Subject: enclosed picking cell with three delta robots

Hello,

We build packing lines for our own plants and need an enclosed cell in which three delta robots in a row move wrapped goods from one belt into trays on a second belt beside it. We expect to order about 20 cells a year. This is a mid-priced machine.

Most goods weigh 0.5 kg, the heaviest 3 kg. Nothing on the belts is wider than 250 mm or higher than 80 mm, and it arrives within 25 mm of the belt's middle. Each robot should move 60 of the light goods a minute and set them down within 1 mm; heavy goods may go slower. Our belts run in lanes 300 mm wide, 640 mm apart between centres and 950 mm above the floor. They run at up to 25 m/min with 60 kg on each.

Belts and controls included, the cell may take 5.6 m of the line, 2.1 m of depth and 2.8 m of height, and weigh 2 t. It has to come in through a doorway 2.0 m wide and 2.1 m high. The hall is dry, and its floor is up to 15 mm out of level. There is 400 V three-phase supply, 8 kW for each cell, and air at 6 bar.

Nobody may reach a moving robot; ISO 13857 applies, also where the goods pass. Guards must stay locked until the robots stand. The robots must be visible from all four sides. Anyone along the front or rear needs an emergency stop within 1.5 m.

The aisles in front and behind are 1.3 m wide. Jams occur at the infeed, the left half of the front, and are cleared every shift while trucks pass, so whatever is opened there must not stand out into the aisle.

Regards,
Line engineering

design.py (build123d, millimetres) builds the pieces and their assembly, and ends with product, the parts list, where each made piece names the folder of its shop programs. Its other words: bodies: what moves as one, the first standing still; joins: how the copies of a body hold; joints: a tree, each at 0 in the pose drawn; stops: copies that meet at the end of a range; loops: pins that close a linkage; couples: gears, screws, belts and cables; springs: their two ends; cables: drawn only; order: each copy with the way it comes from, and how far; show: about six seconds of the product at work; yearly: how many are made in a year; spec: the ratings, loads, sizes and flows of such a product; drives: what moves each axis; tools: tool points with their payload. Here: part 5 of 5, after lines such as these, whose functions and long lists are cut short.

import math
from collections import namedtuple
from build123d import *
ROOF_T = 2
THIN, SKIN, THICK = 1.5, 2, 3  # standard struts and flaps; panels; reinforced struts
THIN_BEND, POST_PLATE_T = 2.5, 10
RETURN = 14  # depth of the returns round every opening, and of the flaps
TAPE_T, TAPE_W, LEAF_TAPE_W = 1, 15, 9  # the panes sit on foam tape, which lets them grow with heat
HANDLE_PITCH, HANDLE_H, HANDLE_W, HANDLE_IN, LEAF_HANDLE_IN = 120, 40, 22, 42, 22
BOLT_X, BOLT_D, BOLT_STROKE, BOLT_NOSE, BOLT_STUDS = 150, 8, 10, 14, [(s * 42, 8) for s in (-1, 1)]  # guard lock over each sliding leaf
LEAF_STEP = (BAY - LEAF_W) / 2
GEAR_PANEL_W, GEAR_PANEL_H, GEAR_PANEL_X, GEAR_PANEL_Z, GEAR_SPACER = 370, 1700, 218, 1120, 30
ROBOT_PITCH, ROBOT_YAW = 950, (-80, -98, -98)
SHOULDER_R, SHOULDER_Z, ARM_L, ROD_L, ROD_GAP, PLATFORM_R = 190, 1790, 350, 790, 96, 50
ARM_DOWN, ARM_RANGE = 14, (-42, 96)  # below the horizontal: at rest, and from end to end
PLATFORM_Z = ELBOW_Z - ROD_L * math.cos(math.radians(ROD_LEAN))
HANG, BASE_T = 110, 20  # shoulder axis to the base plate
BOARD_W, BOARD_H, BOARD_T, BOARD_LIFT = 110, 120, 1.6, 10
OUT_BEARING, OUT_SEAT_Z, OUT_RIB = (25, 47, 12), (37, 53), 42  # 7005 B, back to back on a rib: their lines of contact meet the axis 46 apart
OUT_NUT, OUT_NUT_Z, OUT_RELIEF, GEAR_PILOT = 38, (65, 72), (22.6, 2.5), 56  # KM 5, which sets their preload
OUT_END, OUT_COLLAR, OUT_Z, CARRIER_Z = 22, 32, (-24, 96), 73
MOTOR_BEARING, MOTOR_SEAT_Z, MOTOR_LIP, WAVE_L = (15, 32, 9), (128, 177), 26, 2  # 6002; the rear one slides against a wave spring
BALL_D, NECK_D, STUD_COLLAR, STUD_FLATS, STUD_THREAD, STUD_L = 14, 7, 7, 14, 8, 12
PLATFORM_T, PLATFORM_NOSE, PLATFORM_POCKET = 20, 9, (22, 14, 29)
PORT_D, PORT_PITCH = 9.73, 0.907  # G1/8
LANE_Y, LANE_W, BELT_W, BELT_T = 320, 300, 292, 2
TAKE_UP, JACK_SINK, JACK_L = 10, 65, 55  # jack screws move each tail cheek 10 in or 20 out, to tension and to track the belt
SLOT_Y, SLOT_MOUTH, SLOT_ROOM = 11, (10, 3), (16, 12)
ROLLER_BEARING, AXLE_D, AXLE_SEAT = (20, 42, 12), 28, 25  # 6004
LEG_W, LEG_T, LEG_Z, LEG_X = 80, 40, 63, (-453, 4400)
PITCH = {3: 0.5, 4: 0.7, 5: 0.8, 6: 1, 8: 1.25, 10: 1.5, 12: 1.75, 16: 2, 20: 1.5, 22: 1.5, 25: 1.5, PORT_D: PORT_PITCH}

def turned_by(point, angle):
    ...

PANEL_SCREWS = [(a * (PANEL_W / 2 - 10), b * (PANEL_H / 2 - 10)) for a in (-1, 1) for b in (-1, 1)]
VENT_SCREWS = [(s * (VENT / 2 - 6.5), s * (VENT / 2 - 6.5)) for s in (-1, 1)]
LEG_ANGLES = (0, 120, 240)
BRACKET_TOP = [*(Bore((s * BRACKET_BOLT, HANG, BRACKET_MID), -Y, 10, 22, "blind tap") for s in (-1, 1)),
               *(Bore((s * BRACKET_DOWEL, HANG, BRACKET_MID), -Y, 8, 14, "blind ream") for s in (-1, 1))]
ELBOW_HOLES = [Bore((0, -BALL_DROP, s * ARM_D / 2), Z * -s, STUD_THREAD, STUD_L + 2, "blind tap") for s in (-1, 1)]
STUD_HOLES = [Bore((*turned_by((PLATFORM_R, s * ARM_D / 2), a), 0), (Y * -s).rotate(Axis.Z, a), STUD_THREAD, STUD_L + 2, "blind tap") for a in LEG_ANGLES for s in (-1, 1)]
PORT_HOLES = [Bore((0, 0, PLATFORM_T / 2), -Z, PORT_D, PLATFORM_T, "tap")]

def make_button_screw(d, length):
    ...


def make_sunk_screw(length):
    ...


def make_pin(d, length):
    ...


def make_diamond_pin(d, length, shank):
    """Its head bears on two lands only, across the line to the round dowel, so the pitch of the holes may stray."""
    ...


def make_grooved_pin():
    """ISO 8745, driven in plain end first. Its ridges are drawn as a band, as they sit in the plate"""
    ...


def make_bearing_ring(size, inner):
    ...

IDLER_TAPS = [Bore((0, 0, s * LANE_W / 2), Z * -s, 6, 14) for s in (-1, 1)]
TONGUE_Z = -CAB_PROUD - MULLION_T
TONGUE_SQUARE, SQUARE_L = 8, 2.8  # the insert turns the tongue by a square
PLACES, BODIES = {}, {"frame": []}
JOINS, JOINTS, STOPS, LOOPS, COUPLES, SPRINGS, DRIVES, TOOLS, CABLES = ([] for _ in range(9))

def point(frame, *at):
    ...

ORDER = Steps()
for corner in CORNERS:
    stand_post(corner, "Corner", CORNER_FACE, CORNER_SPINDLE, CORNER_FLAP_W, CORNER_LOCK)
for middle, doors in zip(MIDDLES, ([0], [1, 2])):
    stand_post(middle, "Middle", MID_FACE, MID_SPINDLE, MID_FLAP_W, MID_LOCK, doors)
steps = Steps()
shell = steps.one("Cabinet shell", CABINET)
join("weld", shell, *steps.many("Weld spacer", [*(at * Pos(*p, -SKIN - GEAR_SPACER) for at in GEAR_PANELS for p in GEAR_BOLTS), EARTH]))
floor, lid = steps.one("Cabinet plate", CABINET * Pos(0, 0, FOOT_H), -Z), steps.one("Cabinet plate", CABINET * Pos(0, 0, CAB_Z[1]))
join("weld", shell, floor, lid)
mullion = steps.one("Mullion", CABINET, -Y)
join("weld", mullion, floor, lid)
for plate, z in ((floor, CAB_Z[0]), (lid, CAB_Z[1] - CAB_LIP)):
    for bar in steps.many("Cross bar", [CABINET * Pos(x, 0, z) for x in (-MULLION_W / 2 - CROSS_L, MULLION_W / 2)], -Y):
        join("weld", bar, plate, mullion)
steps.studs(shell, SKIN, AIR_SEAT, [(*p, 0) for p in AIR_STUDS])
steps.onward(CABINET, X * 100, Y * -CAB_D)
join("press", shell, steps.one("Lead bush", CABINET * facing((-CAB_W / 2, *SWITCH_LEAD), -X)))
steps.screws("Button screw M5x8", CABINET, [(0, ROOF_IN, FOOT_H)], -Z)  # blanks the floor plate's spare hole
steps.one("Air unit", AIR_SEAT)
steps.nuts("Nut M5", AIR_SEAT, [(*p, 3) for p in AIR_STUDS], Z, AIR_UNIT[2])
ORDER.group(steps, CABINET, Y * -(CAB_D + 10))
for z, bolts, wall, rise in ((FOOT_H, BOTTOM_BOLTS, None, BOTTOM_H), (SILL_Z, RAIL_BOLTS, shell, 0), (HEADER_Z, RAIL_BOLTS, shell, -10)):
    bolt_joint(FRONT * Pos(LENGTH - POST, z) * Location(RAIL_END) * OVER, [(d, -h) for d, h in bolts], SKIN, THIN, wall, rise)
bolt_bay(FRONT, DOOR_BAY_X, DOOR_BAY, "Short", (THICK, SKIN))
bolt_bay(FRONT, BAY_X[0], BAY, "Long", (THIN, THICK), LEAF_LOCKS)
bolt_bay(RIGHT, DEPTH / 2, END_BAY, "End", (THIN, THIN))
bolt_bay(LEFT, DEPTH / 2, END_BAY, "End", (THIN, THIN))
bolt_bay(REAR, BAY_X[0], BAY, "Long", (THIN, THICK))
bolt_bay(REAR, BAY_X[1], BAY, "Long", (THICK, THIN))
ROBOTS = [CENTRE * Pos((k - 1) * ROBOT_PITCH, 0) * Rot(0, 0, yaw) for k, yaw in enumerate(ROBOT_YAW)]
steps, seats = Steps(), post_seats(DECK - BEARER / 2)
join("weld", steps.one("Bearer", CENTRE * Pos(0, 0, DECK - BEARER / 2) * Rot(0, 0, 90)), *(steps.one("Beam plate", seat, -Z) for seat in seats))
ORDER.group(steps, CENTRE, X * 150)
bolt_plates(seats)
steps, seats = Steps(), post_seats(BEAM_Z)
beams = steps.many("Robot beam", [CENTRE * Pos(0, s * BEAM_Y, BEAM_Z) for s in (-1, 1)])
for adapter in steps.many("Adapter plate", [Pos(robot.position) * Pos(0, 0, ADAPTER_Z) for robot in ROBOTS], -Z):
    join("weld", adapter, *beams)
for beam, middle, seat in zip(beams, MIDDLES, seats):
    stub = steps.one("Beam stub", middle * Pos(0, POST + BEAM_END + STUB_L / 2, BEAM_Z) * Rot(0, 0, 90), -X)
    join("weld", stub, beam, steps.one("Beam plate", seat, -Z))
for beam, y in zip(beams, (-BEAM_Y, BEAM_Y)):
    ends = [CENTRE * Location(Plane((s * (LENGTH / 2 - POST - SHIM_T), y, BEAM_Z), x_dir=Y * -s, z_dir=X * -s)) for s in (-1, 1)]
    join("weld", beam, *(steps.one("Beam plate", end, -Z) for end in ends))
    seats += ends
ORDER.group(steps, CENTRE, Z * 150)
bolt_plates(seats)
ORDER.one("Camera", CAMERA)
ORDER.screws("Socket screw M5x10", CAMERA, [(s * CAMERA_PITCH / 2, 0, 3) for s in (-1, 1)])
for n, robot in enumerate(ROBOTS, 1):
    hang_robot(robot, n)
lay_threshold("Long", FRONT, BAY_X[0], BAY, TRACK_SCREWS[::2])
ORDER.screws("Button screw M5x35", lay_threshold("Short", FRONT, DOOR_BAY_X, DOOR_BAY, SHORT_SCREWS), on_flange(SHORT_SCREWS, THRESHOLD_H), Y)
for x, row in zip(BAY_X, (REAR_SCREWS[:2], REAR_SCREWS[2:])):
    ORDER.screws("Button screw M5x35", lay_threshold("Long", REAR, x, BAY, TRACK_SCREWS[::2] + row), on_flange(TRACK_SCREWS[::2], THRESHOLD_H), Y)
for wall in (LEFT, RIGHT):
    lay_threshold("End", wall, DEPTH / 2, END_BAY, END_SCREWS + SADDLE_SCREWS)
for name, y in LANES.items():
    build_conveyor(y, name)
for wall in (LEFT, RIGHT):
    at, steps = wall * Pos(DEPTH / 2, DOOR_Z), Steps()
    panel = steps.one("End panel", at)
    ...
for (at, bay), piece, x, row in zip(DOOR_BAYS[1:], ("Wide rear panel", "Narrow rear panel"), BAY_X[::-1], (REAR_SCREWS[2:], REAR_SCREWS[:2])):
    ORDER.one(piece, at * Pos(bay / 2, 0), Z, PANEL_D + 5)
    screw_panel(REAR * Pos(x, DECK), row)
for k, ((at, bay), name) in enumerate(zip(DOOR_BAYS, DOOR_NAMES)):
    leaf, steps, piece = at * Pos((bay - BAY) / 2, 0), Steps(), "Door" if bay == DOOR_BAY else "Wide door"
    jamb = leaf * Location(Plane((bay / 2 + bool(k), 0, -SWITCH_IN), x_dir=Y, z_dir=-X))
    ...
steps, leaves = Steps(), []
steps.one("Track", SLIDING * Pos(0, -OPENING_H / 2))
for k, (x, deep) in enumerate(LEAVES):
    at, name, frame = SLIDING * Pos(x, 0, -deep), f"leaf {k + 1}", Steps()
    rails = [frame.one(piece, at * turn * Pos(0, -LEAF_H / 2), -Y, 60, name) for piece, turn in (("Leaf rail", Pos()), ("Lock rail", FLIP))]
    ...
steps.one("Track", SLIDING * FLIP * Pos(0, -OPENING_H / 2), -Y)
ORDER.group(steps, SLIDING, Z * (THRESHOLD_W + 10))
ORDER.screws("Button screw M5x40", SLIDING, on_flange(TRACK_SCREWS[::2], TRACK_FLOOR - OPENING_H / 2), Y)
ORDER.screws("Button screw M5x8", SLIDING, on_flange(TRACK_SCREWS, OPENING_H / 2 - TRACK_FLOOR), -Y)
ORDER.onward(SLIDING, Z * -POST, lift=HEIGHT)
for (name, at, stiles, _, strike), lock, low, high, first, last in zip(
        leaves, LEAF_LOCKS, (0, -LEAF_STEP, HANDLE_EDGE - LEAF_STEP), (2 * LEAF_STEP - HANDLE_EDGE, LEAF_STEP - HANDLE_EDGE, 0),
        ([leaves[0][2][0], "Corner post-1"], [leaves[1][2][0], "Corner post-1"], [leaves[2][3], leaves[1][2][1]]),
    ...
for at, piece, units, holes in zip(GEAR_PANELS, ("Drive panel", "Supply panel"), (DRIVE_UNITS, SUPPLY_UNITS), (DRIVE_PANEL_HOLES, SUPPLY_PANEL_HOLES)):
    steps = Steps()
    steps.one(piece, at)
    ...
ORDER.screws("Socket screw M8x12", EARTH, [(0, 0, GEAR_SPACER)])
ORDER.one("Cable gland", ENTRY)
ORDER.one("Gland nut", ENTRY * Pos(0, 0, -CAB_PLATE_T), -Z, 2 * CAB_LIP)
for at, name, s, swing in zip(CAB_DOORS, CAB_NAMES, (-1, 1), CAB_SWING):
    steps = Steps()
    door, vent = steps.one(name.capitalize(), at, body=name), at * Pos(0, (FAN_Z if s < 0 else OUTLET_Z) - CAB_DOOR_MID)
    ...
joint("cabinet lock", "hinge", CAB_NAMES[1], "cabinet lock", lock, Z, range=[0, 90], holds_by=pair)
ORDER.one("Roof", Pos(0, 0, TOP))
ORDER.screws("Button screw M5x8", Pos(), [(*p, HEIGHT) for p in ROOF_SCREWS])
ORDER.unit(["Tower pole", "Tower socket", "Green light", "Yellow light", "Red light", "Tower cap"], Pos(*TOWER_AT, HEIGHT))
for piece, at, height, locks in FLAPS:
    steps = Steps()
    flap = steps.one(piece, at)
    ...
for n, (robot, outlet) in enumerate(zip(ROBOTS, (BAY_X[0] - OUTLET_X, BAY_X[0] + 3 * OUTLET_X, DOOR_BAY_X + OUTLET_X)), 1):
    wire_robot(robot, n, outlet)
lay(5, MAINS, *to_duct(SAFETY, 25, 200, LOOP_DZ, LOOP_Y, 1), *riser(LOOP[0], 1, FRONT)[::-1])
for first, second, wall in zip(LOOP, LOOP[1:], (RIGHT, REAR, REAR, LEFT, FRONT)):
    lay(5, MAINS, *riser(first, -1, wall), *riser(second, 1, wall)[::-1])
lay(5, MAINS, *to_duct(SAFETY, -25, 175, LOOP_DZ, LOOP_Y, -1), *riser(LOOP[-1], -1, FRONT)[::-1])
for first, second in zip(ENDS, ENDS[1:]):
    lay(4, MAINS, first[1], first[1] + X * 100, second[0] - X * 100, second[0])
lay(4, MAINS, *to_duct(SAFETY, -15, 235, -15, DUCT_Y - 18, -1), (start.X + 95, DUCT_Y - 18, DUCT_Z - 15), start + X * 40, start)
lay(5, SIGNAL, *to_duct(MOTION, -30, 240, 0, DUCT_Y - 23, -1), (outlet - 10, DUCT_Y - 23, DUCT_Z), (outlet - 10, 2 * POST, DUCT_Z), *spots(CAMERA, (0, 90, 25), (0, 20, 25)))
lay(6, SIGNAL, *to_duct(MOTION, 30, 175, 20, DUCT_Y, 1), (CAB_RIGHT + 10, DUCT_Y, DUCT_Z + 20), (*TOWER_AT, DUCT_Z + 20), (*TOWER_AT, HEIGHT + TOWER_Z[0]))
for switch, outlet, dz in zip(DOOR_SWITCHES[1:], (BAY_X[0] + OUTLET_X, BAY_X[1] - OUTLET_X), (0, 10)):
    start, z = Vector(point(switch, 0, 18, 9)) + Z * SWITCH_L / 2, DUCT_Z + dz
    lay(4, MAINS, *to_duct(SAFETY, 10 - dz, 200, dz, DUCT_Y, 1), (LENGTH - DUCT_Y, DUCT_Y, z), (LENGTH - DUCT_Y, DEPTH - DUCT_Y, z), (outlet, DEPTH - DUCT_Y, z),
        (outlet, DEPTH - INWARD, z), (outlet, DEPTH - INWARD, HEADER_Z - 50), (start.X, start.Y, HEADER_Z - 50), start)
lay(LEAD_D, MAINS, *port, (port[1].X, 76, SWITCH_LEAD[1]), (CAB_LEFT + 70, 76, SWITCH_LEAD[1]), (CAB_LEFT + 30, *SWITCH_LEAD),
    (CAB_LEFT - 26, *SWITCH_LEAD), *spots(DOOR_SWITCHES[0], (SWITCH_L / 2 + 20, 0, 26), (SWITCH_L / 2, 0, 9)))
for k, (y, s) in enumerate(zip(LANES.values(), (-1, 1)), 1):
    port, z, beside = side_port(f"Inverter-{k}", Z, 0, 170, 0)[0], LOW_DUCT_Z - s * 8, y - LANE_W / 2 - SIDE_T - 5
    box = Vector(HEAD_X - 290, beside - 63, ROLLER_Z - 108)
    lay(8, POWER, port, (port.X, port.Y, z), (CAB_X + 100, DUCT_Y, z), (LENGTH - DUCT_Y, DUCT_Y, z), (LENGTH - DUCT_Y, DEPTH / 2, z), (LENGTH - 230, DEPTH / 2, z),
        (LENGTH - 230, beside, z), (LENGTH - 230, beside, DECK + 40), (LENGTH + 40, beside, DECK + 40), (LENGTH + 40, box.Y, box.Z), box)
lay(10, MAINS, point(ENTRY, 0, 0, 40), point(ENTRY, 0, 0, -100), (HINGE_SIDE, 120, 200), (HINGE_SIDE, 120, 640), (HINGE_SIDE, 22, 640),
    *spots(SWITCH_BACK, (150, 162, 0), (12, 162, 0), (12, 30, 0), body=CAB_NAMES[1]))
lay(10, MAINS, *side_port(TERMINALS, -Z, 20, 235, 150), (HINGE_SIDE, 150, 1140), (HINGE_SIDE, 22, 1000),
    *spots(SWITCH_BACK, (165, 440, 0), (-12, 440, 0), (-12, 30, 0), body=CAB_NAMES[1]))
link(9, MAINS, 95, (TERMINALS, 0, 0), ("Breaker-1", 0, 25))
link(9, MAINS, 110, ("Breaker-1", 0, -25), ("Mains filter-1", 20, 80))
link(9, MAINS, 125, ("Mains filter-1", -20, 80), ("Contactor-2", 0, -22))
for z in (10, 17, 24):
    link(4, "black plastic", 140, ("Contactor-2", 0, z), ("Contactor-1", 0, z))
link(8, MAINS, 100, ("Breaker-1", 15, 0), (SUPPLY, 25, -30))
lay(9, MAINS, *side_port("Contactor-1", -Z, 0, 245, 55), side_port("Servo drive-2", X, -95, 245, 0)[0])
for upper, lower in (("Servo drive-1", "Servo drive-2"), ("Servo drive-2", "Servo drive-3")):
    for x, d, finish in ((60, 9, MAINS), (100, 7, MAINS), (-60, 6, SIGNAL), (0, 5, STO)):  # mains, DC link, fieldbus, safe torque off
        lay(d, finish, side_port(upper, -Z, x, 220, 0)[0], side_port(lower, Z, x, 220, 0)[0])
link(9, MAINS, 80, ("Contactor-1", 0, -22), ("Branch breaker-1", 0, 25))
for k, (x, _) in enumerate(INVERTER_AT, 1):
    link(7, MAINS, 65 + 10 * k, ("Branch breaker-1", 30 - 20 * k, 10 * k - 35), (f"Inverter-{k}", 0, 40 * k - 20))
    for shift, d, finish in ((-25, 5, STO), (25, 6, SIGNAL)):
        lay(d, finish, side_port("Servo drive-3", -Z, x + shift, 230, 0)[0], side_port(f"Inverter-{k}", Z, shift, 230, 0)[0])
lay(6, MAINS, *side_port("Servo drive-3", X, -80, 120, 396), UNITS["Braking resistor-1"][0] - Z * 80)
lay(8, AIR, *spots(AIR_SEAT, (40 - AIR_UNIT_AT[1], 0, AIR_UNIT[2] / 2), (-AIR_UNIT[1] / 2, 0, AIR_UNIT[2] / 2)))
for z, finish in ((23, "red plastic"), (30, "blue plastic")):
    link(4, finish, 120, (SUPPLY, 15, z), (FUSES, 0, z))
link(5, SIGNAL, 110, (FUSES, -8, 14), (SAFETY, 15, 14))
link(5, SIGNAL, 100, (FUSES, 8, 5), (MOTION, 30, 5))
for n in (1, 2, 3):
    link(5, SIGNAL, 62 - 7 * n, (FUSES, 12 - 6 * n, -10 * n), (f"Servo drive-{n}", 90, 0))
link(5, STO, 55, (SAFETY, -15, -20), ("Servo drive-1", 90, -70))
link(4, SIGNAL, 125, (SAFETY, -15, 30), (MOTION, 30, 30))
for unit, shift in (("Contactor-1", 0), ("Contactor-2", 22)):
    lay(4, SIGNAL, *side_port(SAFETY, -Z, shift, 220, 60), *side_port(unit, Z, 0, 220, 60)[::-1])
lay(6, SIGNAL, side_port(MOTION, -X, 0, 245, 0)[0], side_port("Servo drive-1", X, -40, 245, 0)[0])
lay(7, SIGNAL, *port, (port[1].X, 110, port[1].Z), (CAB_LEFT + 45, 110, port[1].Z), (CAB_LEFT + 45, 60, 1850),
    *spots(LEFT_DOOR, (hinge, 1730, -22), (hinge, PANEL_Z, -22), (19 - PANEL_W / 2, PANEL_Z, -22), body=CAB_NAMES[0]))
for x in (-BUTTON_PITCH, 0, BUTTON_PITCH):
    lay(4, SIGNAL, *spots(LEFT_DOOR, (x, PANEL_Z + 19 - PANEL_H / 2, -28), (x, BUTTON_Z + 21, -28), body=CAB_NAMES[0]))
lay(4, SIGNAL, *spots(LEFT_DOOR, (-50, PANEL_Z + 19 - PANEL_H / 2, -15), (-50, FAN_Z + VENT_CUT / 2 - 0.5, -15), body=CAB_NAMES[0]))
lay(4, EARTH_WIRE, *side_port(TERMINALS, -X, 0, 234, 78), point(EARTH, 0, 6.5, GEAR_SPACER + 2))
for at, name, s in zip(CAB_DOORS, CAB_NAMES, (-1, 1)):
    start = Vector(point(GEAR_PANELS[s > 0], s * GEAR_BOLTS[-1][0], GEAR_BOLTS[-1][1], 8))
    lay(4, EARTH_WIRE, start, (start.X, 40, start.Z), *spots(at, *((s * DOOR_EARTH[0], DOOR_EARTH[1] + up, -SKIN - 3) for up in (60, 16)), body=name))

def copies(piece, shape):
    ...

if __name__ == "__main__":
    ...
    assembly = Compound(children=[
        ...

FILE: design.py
        *copies("Button screw M5x8", make_button_screw(5, 8)),  # Button screw M5x8
        *copies("Button screw M5x10", make_button_screw(5, 10)),  # Button screw M5x10
        *copies("Button screw M5x12", make_button_screw(5, 12)),  # Button screw M5x12
        *copies("Button screw M5x35", make_button_screw(5, 35)),  # Button screw M5x35
        *copies("Button screw M5x40", make_button_screw(5, 40)),  # Button screw M5x40
        *copies("Button screw M6x12", make_button_screw(6, 12)),  # Button screw M6x12
        *copies("Button screw M6x16", make_button_screw(6, 16)),  # Button screw M6x16
        *copies("Button screw M6x35", make_button_screw(6, 35)),  # Button screw M6x35
        *copies("Sunk screw M10x30", make_sunk_screw(30)),  # Sunk screw M10x30
        *copies("Dowel 8x24", make_pin(8, 24)),  # Dowel 8x24
        *copies("Diamond pin", make_diamond_pin(8, 24, BRACKET_TOP[3].depth)),  # Diamond pin
        *copies("Grooved pin 6x16", make_grooved_pin()),  # Grooved pin 6x16
        *copies("Bearing 7005 inner", make_bearing_ring(OUT_BEARING, True)),  # Bearing 7005 inner
        *copies("Bearing 7005 outer", make_bearing_ring(OUT_BEARING, False)),  # Bearing 7005 outer
        *copies("Bearing 6002 inner", make_bearing_ring(MOTOR_BEARING, True)),  # Bearing 6002 inner
        *copies("Bearing 6002 outer", make_bearing_ring(MOTOR_BEARING, False)),  # Bearing 6002 outer
        *copies("Bearing 6004 inner", make_bearing_ring(ROLLER_BEARING, True)),  # Bearing 6004 inner
        *copies("Bearing 6004 outer", make_bearing_ring(ROLLER_BEARING, False)),  # Bearing 6004 outer
    ])

STEEL, SHEET, ALLOY, PROFILE = "mild steel S235", "steel DC01", "aluminium 6061-T6", "aluminium 6063-T6"
WHITE, BLUE, FOOT_GREY, ROBOT_GREY, BLACK, ANODISED = "#f4f4f4 paint", "#4f7aa3 paint", "#96958f paint", "#6a6b6d paint", "black anodised aluminium", "anodised aluminium"
GEAR_SET = "planetary reducer gear set 112 mm, two stages, 38.5 to 1, 150 N m peak, low backlash, greased for life"
MOTOR = "frameless servo motor 85 x 23, bore 51, 2.4 N m, 6.7 N m peak, 560 V 2.2 A, 4500 rpm"
BRAKE = "spring-applied brake 2 N m, 24 V, bore 10 with a flat, 76 x 32"
ENCODER = "absolute multi-turn kit encoder 58 x 18, bonded hub 8, 5 V"
GEARMOTOR = "geared motor 400 V 0.37 kW, right-angle gearbox 15 to 1, hollow shaft 20, with encoder"
CUP = "flat suction cup 50 mm, NBR, on a G1/8 fitting with a 5 mm bore"
HINGE = "weld-on hinge 60 x 50 with a stop at 120 degrees"
STOP, BUTTON = "emergency stop button 22 mm, 40 mm head, twist release", "push button 22 mm, flush, momentary"
MAIN_SWITCH, TOUCH = "main switch operator 22 mm, red and yellow, lockable", "touch panel 10 inch with five keys, 24 V 15 W, IP65"
LOCK, TOWER = "quarter-turn cabinet lock 22 mm with detents", "signal tower 70 mm, three LED lights, 24 V 5 W"
DOOR_LOCK = "safety guard lock with its coded tongue, 40 N latch, 2000 N bolt, two channels, 24 V 0.2 A"
LEAF_LOCK = "safety guard lock with a bistable solenoid bolt 8 x 10 and a reader for its coded actuator, 2000 N, two channels, 24 V 0.2 A"
ANGULAR, SEALED = "angular contact ball bearing 7005 B, 25 x 47 x 12, 40 degrees", "deep groove ball bearing 6002-2RS C3, 15 x 32 x 9"
TAPE = "double-sided acrylic foam glazing tape, 1 mm, laid as a frame"
IDLER = "return roller 25 x 296 on sealed ball bearings, axle tapped M6"


def made(folder, material, finish, **more):
    return {"folder": folder, "material": material, "finish": finish, **more}


def bought(name, material, finish, grams, **more):
    return {"bought": name, "material": material, "finish": finish, "grams": grams, **more}


def thread(d, start, end, male=False):
    return {"male": male, "d": d, "pitch": PITCH[d], "from": list(start), "to": list(end)}


def tapped(bores):
    return [thread(b.d, b.at, Vector(b.at) + b.along * b.depth) for b in bores]


def shoulders(n, x, y, rise):
    """The shoulder angles that bring robot n's platform x, y and rise away from its rest."""
    angles = {}
    for letter, a in zip("abc", LEG_ANGLES):
        r, t = turned_by((x, y), -ROBOT_YAW[n - 1] - a)
        out, down = r + PLATFORM_R - SHOULDER_R, SHOULDER_Z - PLATFORM_Z - rise
        span = math.hypot(out, down)
        bend = math.acos((ARM_L**2 + span**2 + t**2 - ROD_L**2) / (2 * ARM_L * span))
        angles[f"shoulder {n}{letter}"] = round(math.degrees(math.atan2(down, out) - bend) - ARM_DOWN, 1)
    return angles


def beat(count, *goals):
    """The three robots go to their goals while both belts run on."""
    move = {name: angle for n, goal in enumerate(goals, 1) for name, angle in shoulders(n, *goal).items()}
    return {"move": {**move, "goods belt": 200 * count, "tray belt": 100 * count}, "seconds": 0.7}


PICK, PLACE = (0, -LANE_Y, -70), (0, LANE_Y, -70)
OVER_PICK, OVER_PLACE, REST = (0, -LANE_Y, 60), (0, LANE_Y, 60), (0, 0, 0)
CYCLE = [(OVER_PICK, OVER_PLACE), (PICK, PLACE), (OVER_PICK, OVER_PLACE), (OVER_PLACE, OVER_PICK), (PLACE, PICK), (OVER_PLACE, OVER_PICK), (REST, REST)]
SHOW = [beat(count, outer, inner, outer) for count, (outer, inner) in enumerate(CYCLE, 1)]
SHOW += [{"move": move, "seconds": seconds} for move, seconds in (({"bolt 1": BOLT_STROKE}, 0.2), ({"leaf 1": LEAF_STEP}, 0.8), ({"leaf 1": 0}, 0.6), ({"bolt 1": 0}, 0.2))]

product = {
    "name": "Enclosed delta robot picking cell",
    "yearly": 20,
    "pieces": {
        "Corner post": made("corner_post", SHEET, WHITE),
        "Middle post": made("middle_post", STEEL, WHITE),
        "Corner plate": made("corner_plate", STEEL, WHITE),
        "Middle plate": made("middle_plate", STEEL, WHITE),
        "Corner foot": made("corner_foot", STEEL, FOOT_GREY),
        "Foot front": made("foot_front", STEEL, FOOT_GREY),
        "Middle foot": made("middle_foot", STEEL, FOOT_GREY),
        "Corner pad": made("corner_pad", "rubber NBR", "black rubber"),
        "Middle pad": made("middle_pad", "rubber NBR", "black rubber"),
        "Long header": made("long_header", STEEL, WHITE),
        "Short header": made("short_header", STEEL, WHITE),
        "End header": made("end_header", STEEL, WHITE),
        "Long sill": made("long_sill", STEEL, WHITE),
        "Short sill": made("short_sill", STEEL, WHITE),
        "End sill": made("end_sill", STEEL, WHITE),
        "Long bottom rail": made("long_bottom_rail", STEEL, WHITE),
        "Short bottom rail": made("short_bottom_rail", STEEL, WHITE),
        "End bottom rail": made("end_bottom_rail", STEEL, WHITE),
        "Rail plate": made("rail_plate", STEEL, WHITE),
        "Bottom plate": made("bottom_plate", STEEL, WHITE),
        "Lock lug": made("lock_lug", STEEL, WHITE),
        "Corner flap": made("corner_flap", SHEET, BLUE),
        "Middle flap": made("middle_flap", SHEET, BLUE),
        "Long flap": made("long_flap", SHEET, WHITE),
        "Short flap": made("short_flap", SHEET, WHITE),
        "End flap": made("end_flap", SHEET, WHITE),
        "Base cover": made("base_cover", SHEET, WHITE),
        "Door bay cover": made("door_bay_cover", SHEET, WHITE),
        "End cover": made("end_cover", SHEET, WHITE),
        "Roof": made("roof", SHEET, WHITE),
        "End panel": made("end_panel", SHEET, WHITE),
        "Belt tunnel": made("belt_tunnel", SHEET, WHITE),
        "Wide rear panel": made("wide_rear_panel", SHEET, WHITE),
        "Narrow rear panel": made("narrow_rear_panel", SHEET, WHITE),
        "Door": made("door", SHEET, WHITE),
        "Wide door": made("wide_door", SHEET, WHITE),
        "Cabinet shell": made("cabinet_shell", SHEET, WHITE),
        "Left cabinet door": made("left_cabinet_door", SHEET, WHITE),
        "Right cabinet door": made("right_cabinet_door", SHEET, WHITE),
        "Cabinet plate": made("cabinet_plate", STEEL, WHITE),
        "Mullion": made("mullion", STEEL, WHITE),
        "Robot beam": made("robot_beam", STEEL, WHITE),
        "Beam stub": made("beam_stub", STEEL, WHITE),
        "Bearer": made("bearer", STEEL, WHITE),
        "Beam plate": made("beam_plate", STEEL, WHITE),
        "Adapter plate": made("adapter_plate", STEEL, WHITE),
        "Drive panel": made("drive_panel", "galvanised steel DX51D", "zinc steel"),
        "Supply panel": made("supply_panel", "galvanised steel DX51D", "zinc steel"),
        "Long threshold": made("long_threshold", PROFILE, ANODISED),
        "Short threshold": made("short_threshold", PROFILE, ANODISED),
        "End threshold": made("end_threshold", PROFILE, ANODISED),
        "Track": made("track", PROFILE, WHITE),
        "Leaf rail": made("leaf_rail", PROFILE, WHITE),
        "Leaf stile": made("leaf_stile", PROFILE, WHITE),
        "Handle stile": made("handle_stile", PROFILE, WHITE),
        "End pane": made("end_pane", "PC", "clear"),
        "Door pane": made("door_pane", "PC", "clear"),
        "Wide door pane": made("wide_door_pane", "PC", "clear"),
        "Leaf pane": made("leaf_pane", "PC", "clear"),
        "Base plate": made("base_plate", ALLOY, ANODISED),
        "Column": made("column", ALLOY, ANODISED),
        "Cowling": made("cowling", "ABS", "#77787a plastic"),
        "Brake board": made("brake_board", "FR4", "green"),
        "Board hood": made("board_hood", "aluminium 5052-H32", "aluminium"),
        "Drive bracket": made("drive_bracket", ALLOY, "aluminium"),
        "Output shaft": made("output_shaft", "alloy steel 42CrMo4", "steel", threads=[thread(25, (0, 0, OUT_NUT_Z[0]), (0, 0, CARRIER_Z), True)]),
        "Motor housing": made("motor_housing", ALLOY, "aluminium"),
        "End shield": made("end_shield", "steel C45", "steel"),
        "Rotor shaft": made("rotor_shaft", "steel C45", "steel"),
        "Arm hub": made("arm_hub", "aluminium 7075-T6", ROBOT_GREY),
        "Arm tube": bought("carbon fibre tube 50 x 46, cut to length", "carbon fibre", ROBOT_GREY, 145),
        "Elbow": made("elbow", ALLOY, ANODISED, threads=tapped(ELBOW_HOLES)),
        "Hub cap": made("hub_cap", "stainless steel 303", "stainless steel"),
        "Ball stud": made("ball_stud", "stainless steel 303", "stainless steel", threads=[thread(STUD_THREAD, (0, 0, -2.5), (0, 0, -STUD_L), True)]),
        "Socket": made("socket", ALLOY, ANODISED),
        "Liner": made("liner", "acetal (POM)", "white plastic"),
        "Rod tube": bought("carbon fibre tube 12 x 9, cut to length", "carbon fibre", ROBOT_GREY, 54),
        "Rod spring": made("rod_spring", "spring steel", "zinc steel"),
        "Platform": made("platform", ALLOY, ANODISED, threads=tapped(STUD_HOLES + PORT_HOLES)),
        "Front side": made("front_side", PROFILE, "aluminium"),
        "Rear side": made("rear_side", PROFILE, "aluminium"),
        "Slider bed": made("slider_bed", "stainless steel 304", "stainless steel"),
        "Cheek": made("cheek", ALLOY, ANODISED),
        "Drive cheek": made("drive_cheek", ALLOY, ANODISED),
        "Roller shell": made("roller_shell", ALLOY, "aluminium"),
        "Roller disc": made("roller_disc", ALLOY, "aluminium"),
        "Tail axle": made("tail_axle", "stainless steel 303", "stainless steel"),
        "Drive axle": made("drive_axle", "stainless steel 303", "stainless steel"),
        "Leg": made("leg", PROFILE, ANODISED),
        "Leg yoke": made("leg_yoke", ALLOY, BLACK),
        "Saddle": made("saddle", ALLOY, BLACK),
        "Foot shoe": made("foot_shoe", STEEL, FOOT_GREY),
        "Cross bar": made("cross_bar", STEEL, WHITE),
        "Beam shim": made("beam_shim", "galvanised steel DX51D", "zinc steel"),
        "Lock rail": made("lock_rail", PROFILE, WHITE),
        "Tail cheek": made("tail_cheek", ALLOY, ANODISED),
        "Take-up plate": made("take_up_plate", ALLOY, ANODISED),
        "Key 6x40": bought("parallel key DIN 6885 A 6 x 6 x 40", "steel C45", "steel", 11),
        "Key 6x20": bought("parallel key DIN 6885 A 6 x 6 x 20", "steel C45", "steel", 5),
        "Shaft seal": bought("rotary shaft seal 32 x 47 x 7, type AS, nbr", "rubber", "black rubber", 15),
        "Input seal": bought("rotary shaft seal 15 x 28 x 7, type AS, nbr", "rubber", "black rubber", 7),
        "Bearing nut": bought("bearing lock nut KM 5, M25 x 1.5, with locking insert", "steel", "steel", 28, threads=[thread(25, (0, 0, OUT_NUT_Z[0]), (0, 0, OUT_NUT_Z[1]))]),
        "Wave spring": bought("wave spring for a 32 mm bearing, 3.8 free, 89 N at 2", "spring steel", "steel", 2),
        "Spring anchor": bought("anchor post for tension springs, M4, with an eye", "stainless steel", "stainless steel", 2, threads=[thread(4, (0, 0, 0), (0, 0, -7), True)]),
        "Release button": bought("sealed push button 22 mm with a long bush, momentary, 24 V 3 A", "stainless steel", "stainless steel", 40, threads=[thread(22, (0, 0, 0), (0, 0, -BASE_T - 14), True)]),
        "Cable hanger": bought("cable saddle 14 x 53 with two feet", "PA6", "black plastic", 20),
        "Gear ring": bought(GEAR_SET, "steel", "blackened steel", 1750),
        "Gear carrier": bought(GEAR_SET, "steel", "steel", 1250),
        "Gear sun": bought(GEAR_SET, "steel", "steel", 40),
        "Stator": bought(MOTOR, "laminated silicon steel", "steel", 290),
        "Windings": bought(MOTOR, "copper, potted", "copper", 170),
        "Rotor": bought(MOTOR, "steel ring with neodymium magnets", "nickel", 190),
        "Brake body": bought(BRAKE, "mild steel S235", "zinc steel", 600),
        "Brake disc": bought(BRAKE, "steel hub, aluminium disc with linings", "black linings", 53),
        "Encoder case": bought(ENCODER, "aluminium", "black paint", 110),
        "Encoder hub": bought(ENCODER, "steel", "steel", 18),
        "Standoff": bought("hexagon standoff M3 x 10, male and female", "brass", "nickel", 2, threads=[thread(3, (0, 0, 0), (0, 0, -6), True), thread(3, (0, 0, BOARD_LIFT), (0, 0, 3))]),
        "Vacuum ejector": bought("vacuum ejector with solenoid valve 24 V 2 W, 6 bar", "aluminium", "black plastic", 90),
        "Motor terminal": bought("sealed plug-in distributor, 12 poles, 600 V 16 A", "PA6", "grey plastic", 110),
        "Arm tie": bought("grey nylon cable tie 4.8 x 250, 220 N, round a 50 mm tube and its hose", "PA66", "grey plastic", 1.75),
        "Rod tie": bought("grey nylon cable tie 2.5 x 100, 80 N, round a 12 mm tube and its hose", "PA66", "grey plastic", 0.3),
        "Cup fitting": bought(CUP, "brass", "nickel", 14, threads=[thread(PORT_D, (0, 0, 0), (0, 0, 7), True)]),
        "Suction cup": bought(CUP, "nitrile rubber", "#6a6b6d rubber", 8),
        "Hose fitting": bought("push-in fitting G1/8 for 6 mm tube", "brass", "nickel", 11, threads=[thread(PORT_D, (0, 0, 0), (0, 0, -6), True)]),
        "Camera": bought("machine vision camera with lens and ring light, 24 V 6 W", "aluminium", "black paint", 220),
        "Belt": bought("conveyor belt, polyurethane on fabric, 292 x 2, endless", "rubber", "#1c4596 rubber", 6600),
        "Return axle": bought(IDLER, "steel", "zinc steel", 260, threads=tapped(IDLER_TAPS)),
        "Return roller": bought(IDLER, "aluminium", "aluminium", 150),
        "Slot nut": bought("slot nut M8 for a 10 mm slot", "steel", "zinc steel", 16, threads=[thread(8, (0, 0, -0.5), (0, 0, 2 - SLOT_ROOM[1]))]),
        "Gearmotor": bought(GEARMOTOR, "aluminium", "#8b9296 paint", 11500),
        "Fan cowl": bought(GEARMOTOR, "PP", "black plastic", 200),
        "Hollow shaft": bought(GEARMOTOR, "steel", "steel", 780),
        "Levelling foot": bought("levelling foot M10 x 75, base 60, 350 kg", "steel, PA6 base", "#5c5e60 plastic", 95, threads=[thread(10, (0, 0, 30), (0, 0, LEG_Z + 35), True)]),
        "Flap lock": bought("captive lock screw M8, 8 mm square drive", "zinc die casting", "chrome", 38, threads=[thread(8, (0, 0, -RETURN), (0, 0, -RETURN - 8), True)]),
        "Grip": bought("recessed grip 90 x 40, snap-in, for 1.5 mm sheet", "PA6", "black plastic", 18),
        "Tube cap": bought("tube plug 100 x 30", "HDPE", "black plastic", 20),
        "Spacer sleeve": bought("spacer sleeve 10 x 5.3 x 28", "steel", "zinc steel", 12),
        "Outlet bush": bought("cable grommet, push-in, for a 50 mm hole", "rubber EPDM", "black rubber", 6),
        "Duct bush": bought("cable grommet with a foam insert, push-in, for a 56 mm hole", "rubber EPDM", "black rubber", 8),
        "Lead bush": bought("cable grommet, push-in, for a 12 mm hole, with a skin that the cable pierces", "rubber EPDM", "black rubber", 1),
        "Glider": bought("self-adhesive nylon glider 50 x 18", "PA6", "white plastic", 4),
        "Handle": bought("bridge handle, 120 mm centres, M6", "PA6-GF30", "black plastic", 70, threads=[thread(6, (0, s * HANDLE_PITCH / 2, 0), (0, s * HANDLE_PITCH / 2, 14)) for s in (-1, 1)]),
        "Hinge post leaf": bought(HINGE, "structural steel S355", "#a9abad paint", 85),
        "Hinge door leaf": bought(HINGE, "structural steel S355", "#c9cacb paint", 80),
        "Safety switch": bought(DOOR_LOCK, "PBT", "red plastic", 190),
        "Switch actuator": bought(DOOR_LOCK, "stainless steel", "stainless steel", 100),
        "Door buffer": bought("door buffer 60 x 20 with steel sleeves", "polyurethane", "black plastic", 55),
        "Leaf lock": bought(LEAF_LOCK, "zinc die casting", "red plastic", 260),
        "Lock bolt": bought(LEAF_LOCK, "stainless steel", "stainless steel", 13),
        "Leaf strike": bought("coded actuator bush 14 x 10 for a bolt guard lock", "stainless steel", "stainless steel", 8),
        "Slotted shim": bought("slotted shim 24 x 24 x 2", "stainless steel", "stainless steel", 8),
        "Door gasket": bought("cabinet door seal, soft hollow profile 12 x 27, self-adhesive, joined to a frame", "rubber EPDM", "black rubber", 520),
        "End pane tape": bought(f"{TAPE}, {TAPE_W} x 4300", "closed-cell foam", "grey rubber", 52),
        "Door pane tape": bought(f"{TAPE}, {TAPE_W} x 3600", "closed-cell foam", "grey rubber", 43),
        "Wide door pane tape": bought(f"{TAPE}, {TAPE_W} x 4000", "closed-cell foam", "grey rubber", 47),
        "Leaf pane tape": bought(f"{TAPE}, {LEAF_TAPE_W} x 3200", "closed-cell foam", "grey rubber", 23),
        "Ring terminal": bought("ring terminal M5 for 4 mm2", "copper", "tin", 2),
        "Clinch stud M5x15": {"bought": "STUD M5x15"},
        "Stop collar": bought(STOP, "PA6", "#3c3d40 plastic", 15, threads=[thread(22, (0, 0, 0), (0, 0, -THIN - 12), True)]),
        "Stop mushroom": bought(STOP, "PC", "#e8201c plastic", 20),
        "Stop contacts": bought("contact block 2 NC with ring nut, 24 V 2 A", "PA6", "black plastic", 40, threads=[thread(22, (0, 0, 0), (0, 0, -12))]),
        "Button collar": bought(BUTTON, "PA6", "#55565a plastic", 12, threads=[thread(22, (0, 0, 0), (0, 0, -12), True)]),
        "Green button": bought(BUTTON, "PC", "#56a82e plastic", 2),
        "Blue button": bought(BUTTON, "PC", "#2d3c8c plastic", 2),
        "Red button": bought(BUTTON, "PC", "#d0283c plastic", 2),
        "Contact block": bought("contact block 1 NO with ring nut, 24 V 2 A", "PA6", "black plastic", 35, threads=[thread(22, (0, 0, 0), (0, 0, -12))]),
        "Switch plate": bought(MAIN_SWITCH, "PC", "#e3cf1e plastic", 25, threads=[thread(22, (0, 0, 0), (0, 0, -12), True)]),
        "Switch knob": bought(MAIN_SWITCH, "PC", "#b01414 plastic", 22),
        "Switch block": bought("load break switch block, 3 poles, 400 V 32 A, with ring nut", "PA6", "grey plastic", 160, threads=[thread(22, (0, 0, 0), (0, 0, -12))]),
        "Touch panel": bought(TOUCH, "aluminium", "#6b6d6e paint", 1800, threads=[thread(4, (*at, 0), (*at, 7)) for at in PANEL_SCREWS]),
        "Screen": bought(TOUCH, "glass", "#969a9a paint", 120),
        "Panel keys": bought(TOUCH, "PC", "white plastic", 8),
        "Filter fan": bought("filter fan 150 mm, 24 V 8 W, IP54", "ABS", "#c4c5c6 plastic", 550, threads=[thread(4, (*at, 0), (*at, 7)) for at in VENT_SCREWS]),
        "Outlet filter": bought("outlet filter 150 mm, IP54", "ABS", "#c4c5c6 plastic", 190, threads=[thread(4, (*at, 0), (*at, 7)) for at in VENT_SCREWS]),
        "Lock housing": bought(LOCK, "zinc die casting", "chrome", 40, threads=[thread(22, (0, 0, 0), (0, 0, -18), True)]),
        "Lock insert": bought(LOCK, "zinc die casting", "chrome", 28, threads=[thread(5, (0, 0, TONGUE_Z - SQUARE_L), (0, 0, TONGUE_Z + 9))]),
        "Lock nut": bought("ring nut M22 x 1.5", "steel", "zinc steel", 7, threads=[thread(22, (0, 0, 0), (0, 0, -5))]),
        "Lock tongue": bought("cam with a ramp for a quarter-turn lock, 28 mm, 8 mm square hole", "steel", "zinc steel", 13),
        "Tower pole": bought(TOWER, "aluminium", "black plastic", 180, threads=[thread(16, (0, 0, 0), (0, 0, -ROOF_T - POST_PLATE_T), True)]),
        "Tower socket": bought(TOWER, "PC", "black plastic", 60),
        "Green light": bought(TOWER, "PC", "#4fb81e plastic", 80),
        "Yellow light": bought(TOWER, "PC", "#e8dc30 plastic", 80),
        "Red light": bought(TOWER, "PC", "#e82424 plastic", 80),
        "Tower cap": bought(TOWER, "PC", "black plastic", 25),
        "Weld spacer": bought("weld-on threaded spacer M8 x 30 with a foot", "mild steel S235", "steel", 72, threads=[thread(8, (0, 0, GEAR_SPACER), (0, 0, 0))]),
        "Servo drive": bought("three-axis servo drive 400 V, 3 x 3 A rated, 9 A peak, DC link terminals, safe stop 1 and safe torque off, 24 V for logic and brakes, which it holds at half voltage", "aluminium", "#3a3d42 paint", 7500),
        "Inverter": bought("frequency inverter 400 V 0.37 kW, safe torque off", "ABS", "#3a3d42 plastic", 1100),
        "Mains filter": bought("mains filter 3 x 400 V 25 A", "steel", "zinc steel", 1700),
        "Braking resistor": bought("braking resistor 100 ohm 200 W with thermal cut-out", "aluminium", "aluminium", 700),
        "Air unit": bought("air filter and regulator with shut-off valve, 6 bar", "aluminium", "#2f6fb0 paint", 600),
        "DIN rail": bought("top-hat rail EN 60715, 35 x 7.5", "steel", "zinc steel", 115),
        "Motion controller": bought("motion and vision controller 24 V 40 W, with rail clip", "PC-ABS", "#3a3d42 plastic", 900),
        "Safety controller": bought("safety controller 24 V, two channels, with rail clip", "PC-ABS", "yellow plastic", 350),
        "Power supply": bought("power supply 400 V to 24 V 20 A, with rail clip", "PC-ABS", "aluminium", 1100),
        "Breaker": bought("circuit breaker, 3 poles, 16 A, with rail clip", "PC-ABS", "light grey plastic", 360),
        "Contactor": bought("safety contactor 400 V 25 A, coil 24 V, with rail clip", "PC-ABS", "grey plastic", 420),
        "Branch breaker": bought("circuit breaker, 3 poles, 4 A, with rail clip", "PC-ABS", "light grey plastic", 360),
        "Fuse module": bought("electronic fuse module 24 V, eight channels of 4 A, with rail clip", "PC-ABS", "light grey plastic", 200),
        "Terminal row": bought("row of terminal blocks with earth terminals, 4 mm2, with rail clip", "PC-ABS", "grey plastic", 200),
        "Cable gland": bought("cable gland M20, IP68", "PA6", "grey plastic", 12, threads=[thread(20, (0, 0, 0), (0, 0, -12), True)]),
        "Gland nut": bought("gland locknut M20 x 1.5", "PA6", "grey plastic", 3, threads=[thread(20, (0, 0, 0), (0, 0, -6))]),
        "Hex bolt M8x35": {"bought": "ISO4017 M8x35"},
        "Flange bolt M10x20": bought("serrated hex flange bolt M10 x 20, class 8.8, zinc plated, DIN 6921", "steel, class 8.8", "zinc steel", 28, threads=[thread(10, (0, 0, -3), (0, 0, -20), True)]),
        "Hex bolt M16x140": {"bought": "ISO4017 M16x140"},
        "Nut M5": {"bought": "ISO4032 M5"},
        "Washer M5": bought("large or penny washer ISO7093 M5, 15 x 1, zinc steel", "mild steel", "zinc steel", 1.2),
        "Clinch nut M5": {"bought": "CLINCH M5"},
        "Flange nut M10": bought("serrated flange nut M10, class 8, zinc plated, DIN 6923", "steel, class 8", "zinc steel", 11, threads=[thread(10, (0, 0, 0), (0, 0, 10))]),
        "Nut M16": {"bought": "ISO4032 M16"},
        "Socket screw M3x6": {"bought": "ISO4762 M3x6"},
        "Socket screw M4x40": {"bought": "ISO4762 M4x40"},
        "Socket screw M5x10": {"bought": "ISO4762 M5x10"},
        "Socket screw M5x12": {"bought": "ISO4762 M5x12"},
        "Socket screw M5x16": {"bought": "ISO4762 M5x16"},
        "Socket screw M5x25": {"bought": "ISO4762 M5x25"},
        "Socket screw M5x30": {"bought": "ISO4762 M5x30"},

        "Socket screw M5x45": {"bought": "ISO4762 M5x45"},
        "Socket screw M6x20": {"bought": "ISO4762 M6x20"},
        "Socket screw M6x120": {"bought": "ISO4762 M6x120"},
        "Socket screw M6x130": {"bought": "ISO4762 M6x130"},
        "Socket screw M8x12": {"bought": "ISO4762 M8x12"},
        "Socket screw M8x20": {"bought": "ISO4762 M8x20"},
        "Socket screw M8x30": {"bought": "ISO4762 M8x30"},
        "Socket screw M8x70": {"bought": "ISO4762 M8x70"},
        "Socket screw M10x40": {"bought": "ISO4762 M10x40"},
        "Socket screw M10x55": bought("socket cap screw M10 x 55, class 8.8, threaded to the head", "steel, class 8.8", "zinc steel", 40, threads=[thread(10, (0, 0, 0), (0, 0, -JACK_L), True)]),
        "Socket screw M12x40": {"bought": "ISO4762 M12x40"},
        "Button screw M4x8": {"bought": "ISO7380 M4x8"},
        "Button screw M5x8": {"bought": "ISO7380 M5x8"},
        "Button screw M5x10": {"bought": "ISO7380 M5x10"},
        "Button screw M5x12": {"bought": "ISO7380 M5x12"},
        "Button screw M5x35": {"bought": "ISO7380 M5x35"},
        "Button screw M5x40": {"bought": "ISO7380 M5x40"},
        "Button screw M6x12": {"bought": "ISO7380 M6x12"},
        "Button screw M6x16": {"bought": "ISO7380 M6x16"},
        "Button screw M6x35": {"bought": "ISO7380 M6x35"},
        "Sunk screw M10x30": {"bought": "ISO10642 M10x30"},
        "Dowel 8x24": {"bought": "ISO2338 8x24"},
        "Diamond pin": bought("diamond locating pin, shank 8 p6 x 14, head 7.97 x 10, hardened and ground", "hardened steel", "steel", 8),
        "Grooved pin 6x16": bought("grooved pin 6 x 16, half-length taper grooved, ISO 8745", "steel", "steel", 3.5),
        "Bearing 7005 inner": bought(ANGULAR, "bearing steel 100Cr6", "steel", 26),
        "Bearing 7005 outer": bought(ANGULAR, "bearing steel 100Cr6", "steel", 54),
        "Bearing 6002 inner": bought(SEALED, "bearing steel 100Cr6", "steel", 10),
        "Bearing 6002 outer": bought(SEALED, "bearing steel 100Cr6", "steel", 21),
        "Bearing 6004 inner": {"bought": "BEARING 6004"},
        "Bearing 6004 outer": {"bought": "BEARING 6004"},
    },
    "bodies": BODIES,
    "joins": JOINS,
    "joints": JOINTS,
    "stops": STOPS,
    "loops": LOOPS,
    "couples": COUPLES,
    "springs": SPRINGS,
    "drives": DRIVES,
    "tools": TOOLS,
    # Rails: 400 V, 16 A from the breaker, in cores of 2.5 mm2 through the filter and both contactors to the three servo drives (3 x 9 A peak each, motor cores of 1 mm2),
    # and through the 4 A branch breaker, in 1 mm2, to the two inverters (1.1 A each). 24 V, 20 A from the power supply, which is fed ahead of the contactors, in 4 mm2 to the
    # fuse module; from there 4 A in 0.75 mm2 to each controller, and to each servo drive for its logic, three brakes (0.62 A each), encoders, valve and release button.
    # The drives' DC links are joined, in 2.5 mm2, and share the braking resistor on the third. A drive lifts each brake with 24 V, and after 0.2 s holds it with a smooth 12 V.
    # Each shoulder motor: its axis of the robot's servo drive, by the orange trunk and the motor terminal. Each brake and encoder (5 V), and the ejector's valve:
    # the same drive, by the green trunk and the brake board. Conveyor motors and their encoders: one inverter each, by a hybrid cable.
    # Stop buttons and the six guard locks: the safety controller. By the yellow two-channel line to all drives and inverters it commands a stop of category 1: the motors
    # brake along the path for 0.1 s, the brakes close, then torque is taken off and both contactors drop. Only then does it free the locks.
    # Camera, tower, panel, buttons and fan: the motion controller. Earth: the cabinet's stud, a wire to the stud of each of its doors, the toothed bolts of the struts, and a core in each motor cable.
    "cables": CABLES,
    "order": ORDER,
    "show": SHOW,
    "spec": {"grams": 1700000, "volts": 400, "watts": 8000,
             "flows": [{"of": "air", "bar": 0.8, "bore": 3, "in": point(ROBOTS[0], 0, 0, PLATFORM_Z - PLATFORM_T / 2 - 12), "out": point(ROBOTS[0], 0, 0, PLATFORM_Z + PLATFORM_T / 2 + 12)}]},
}
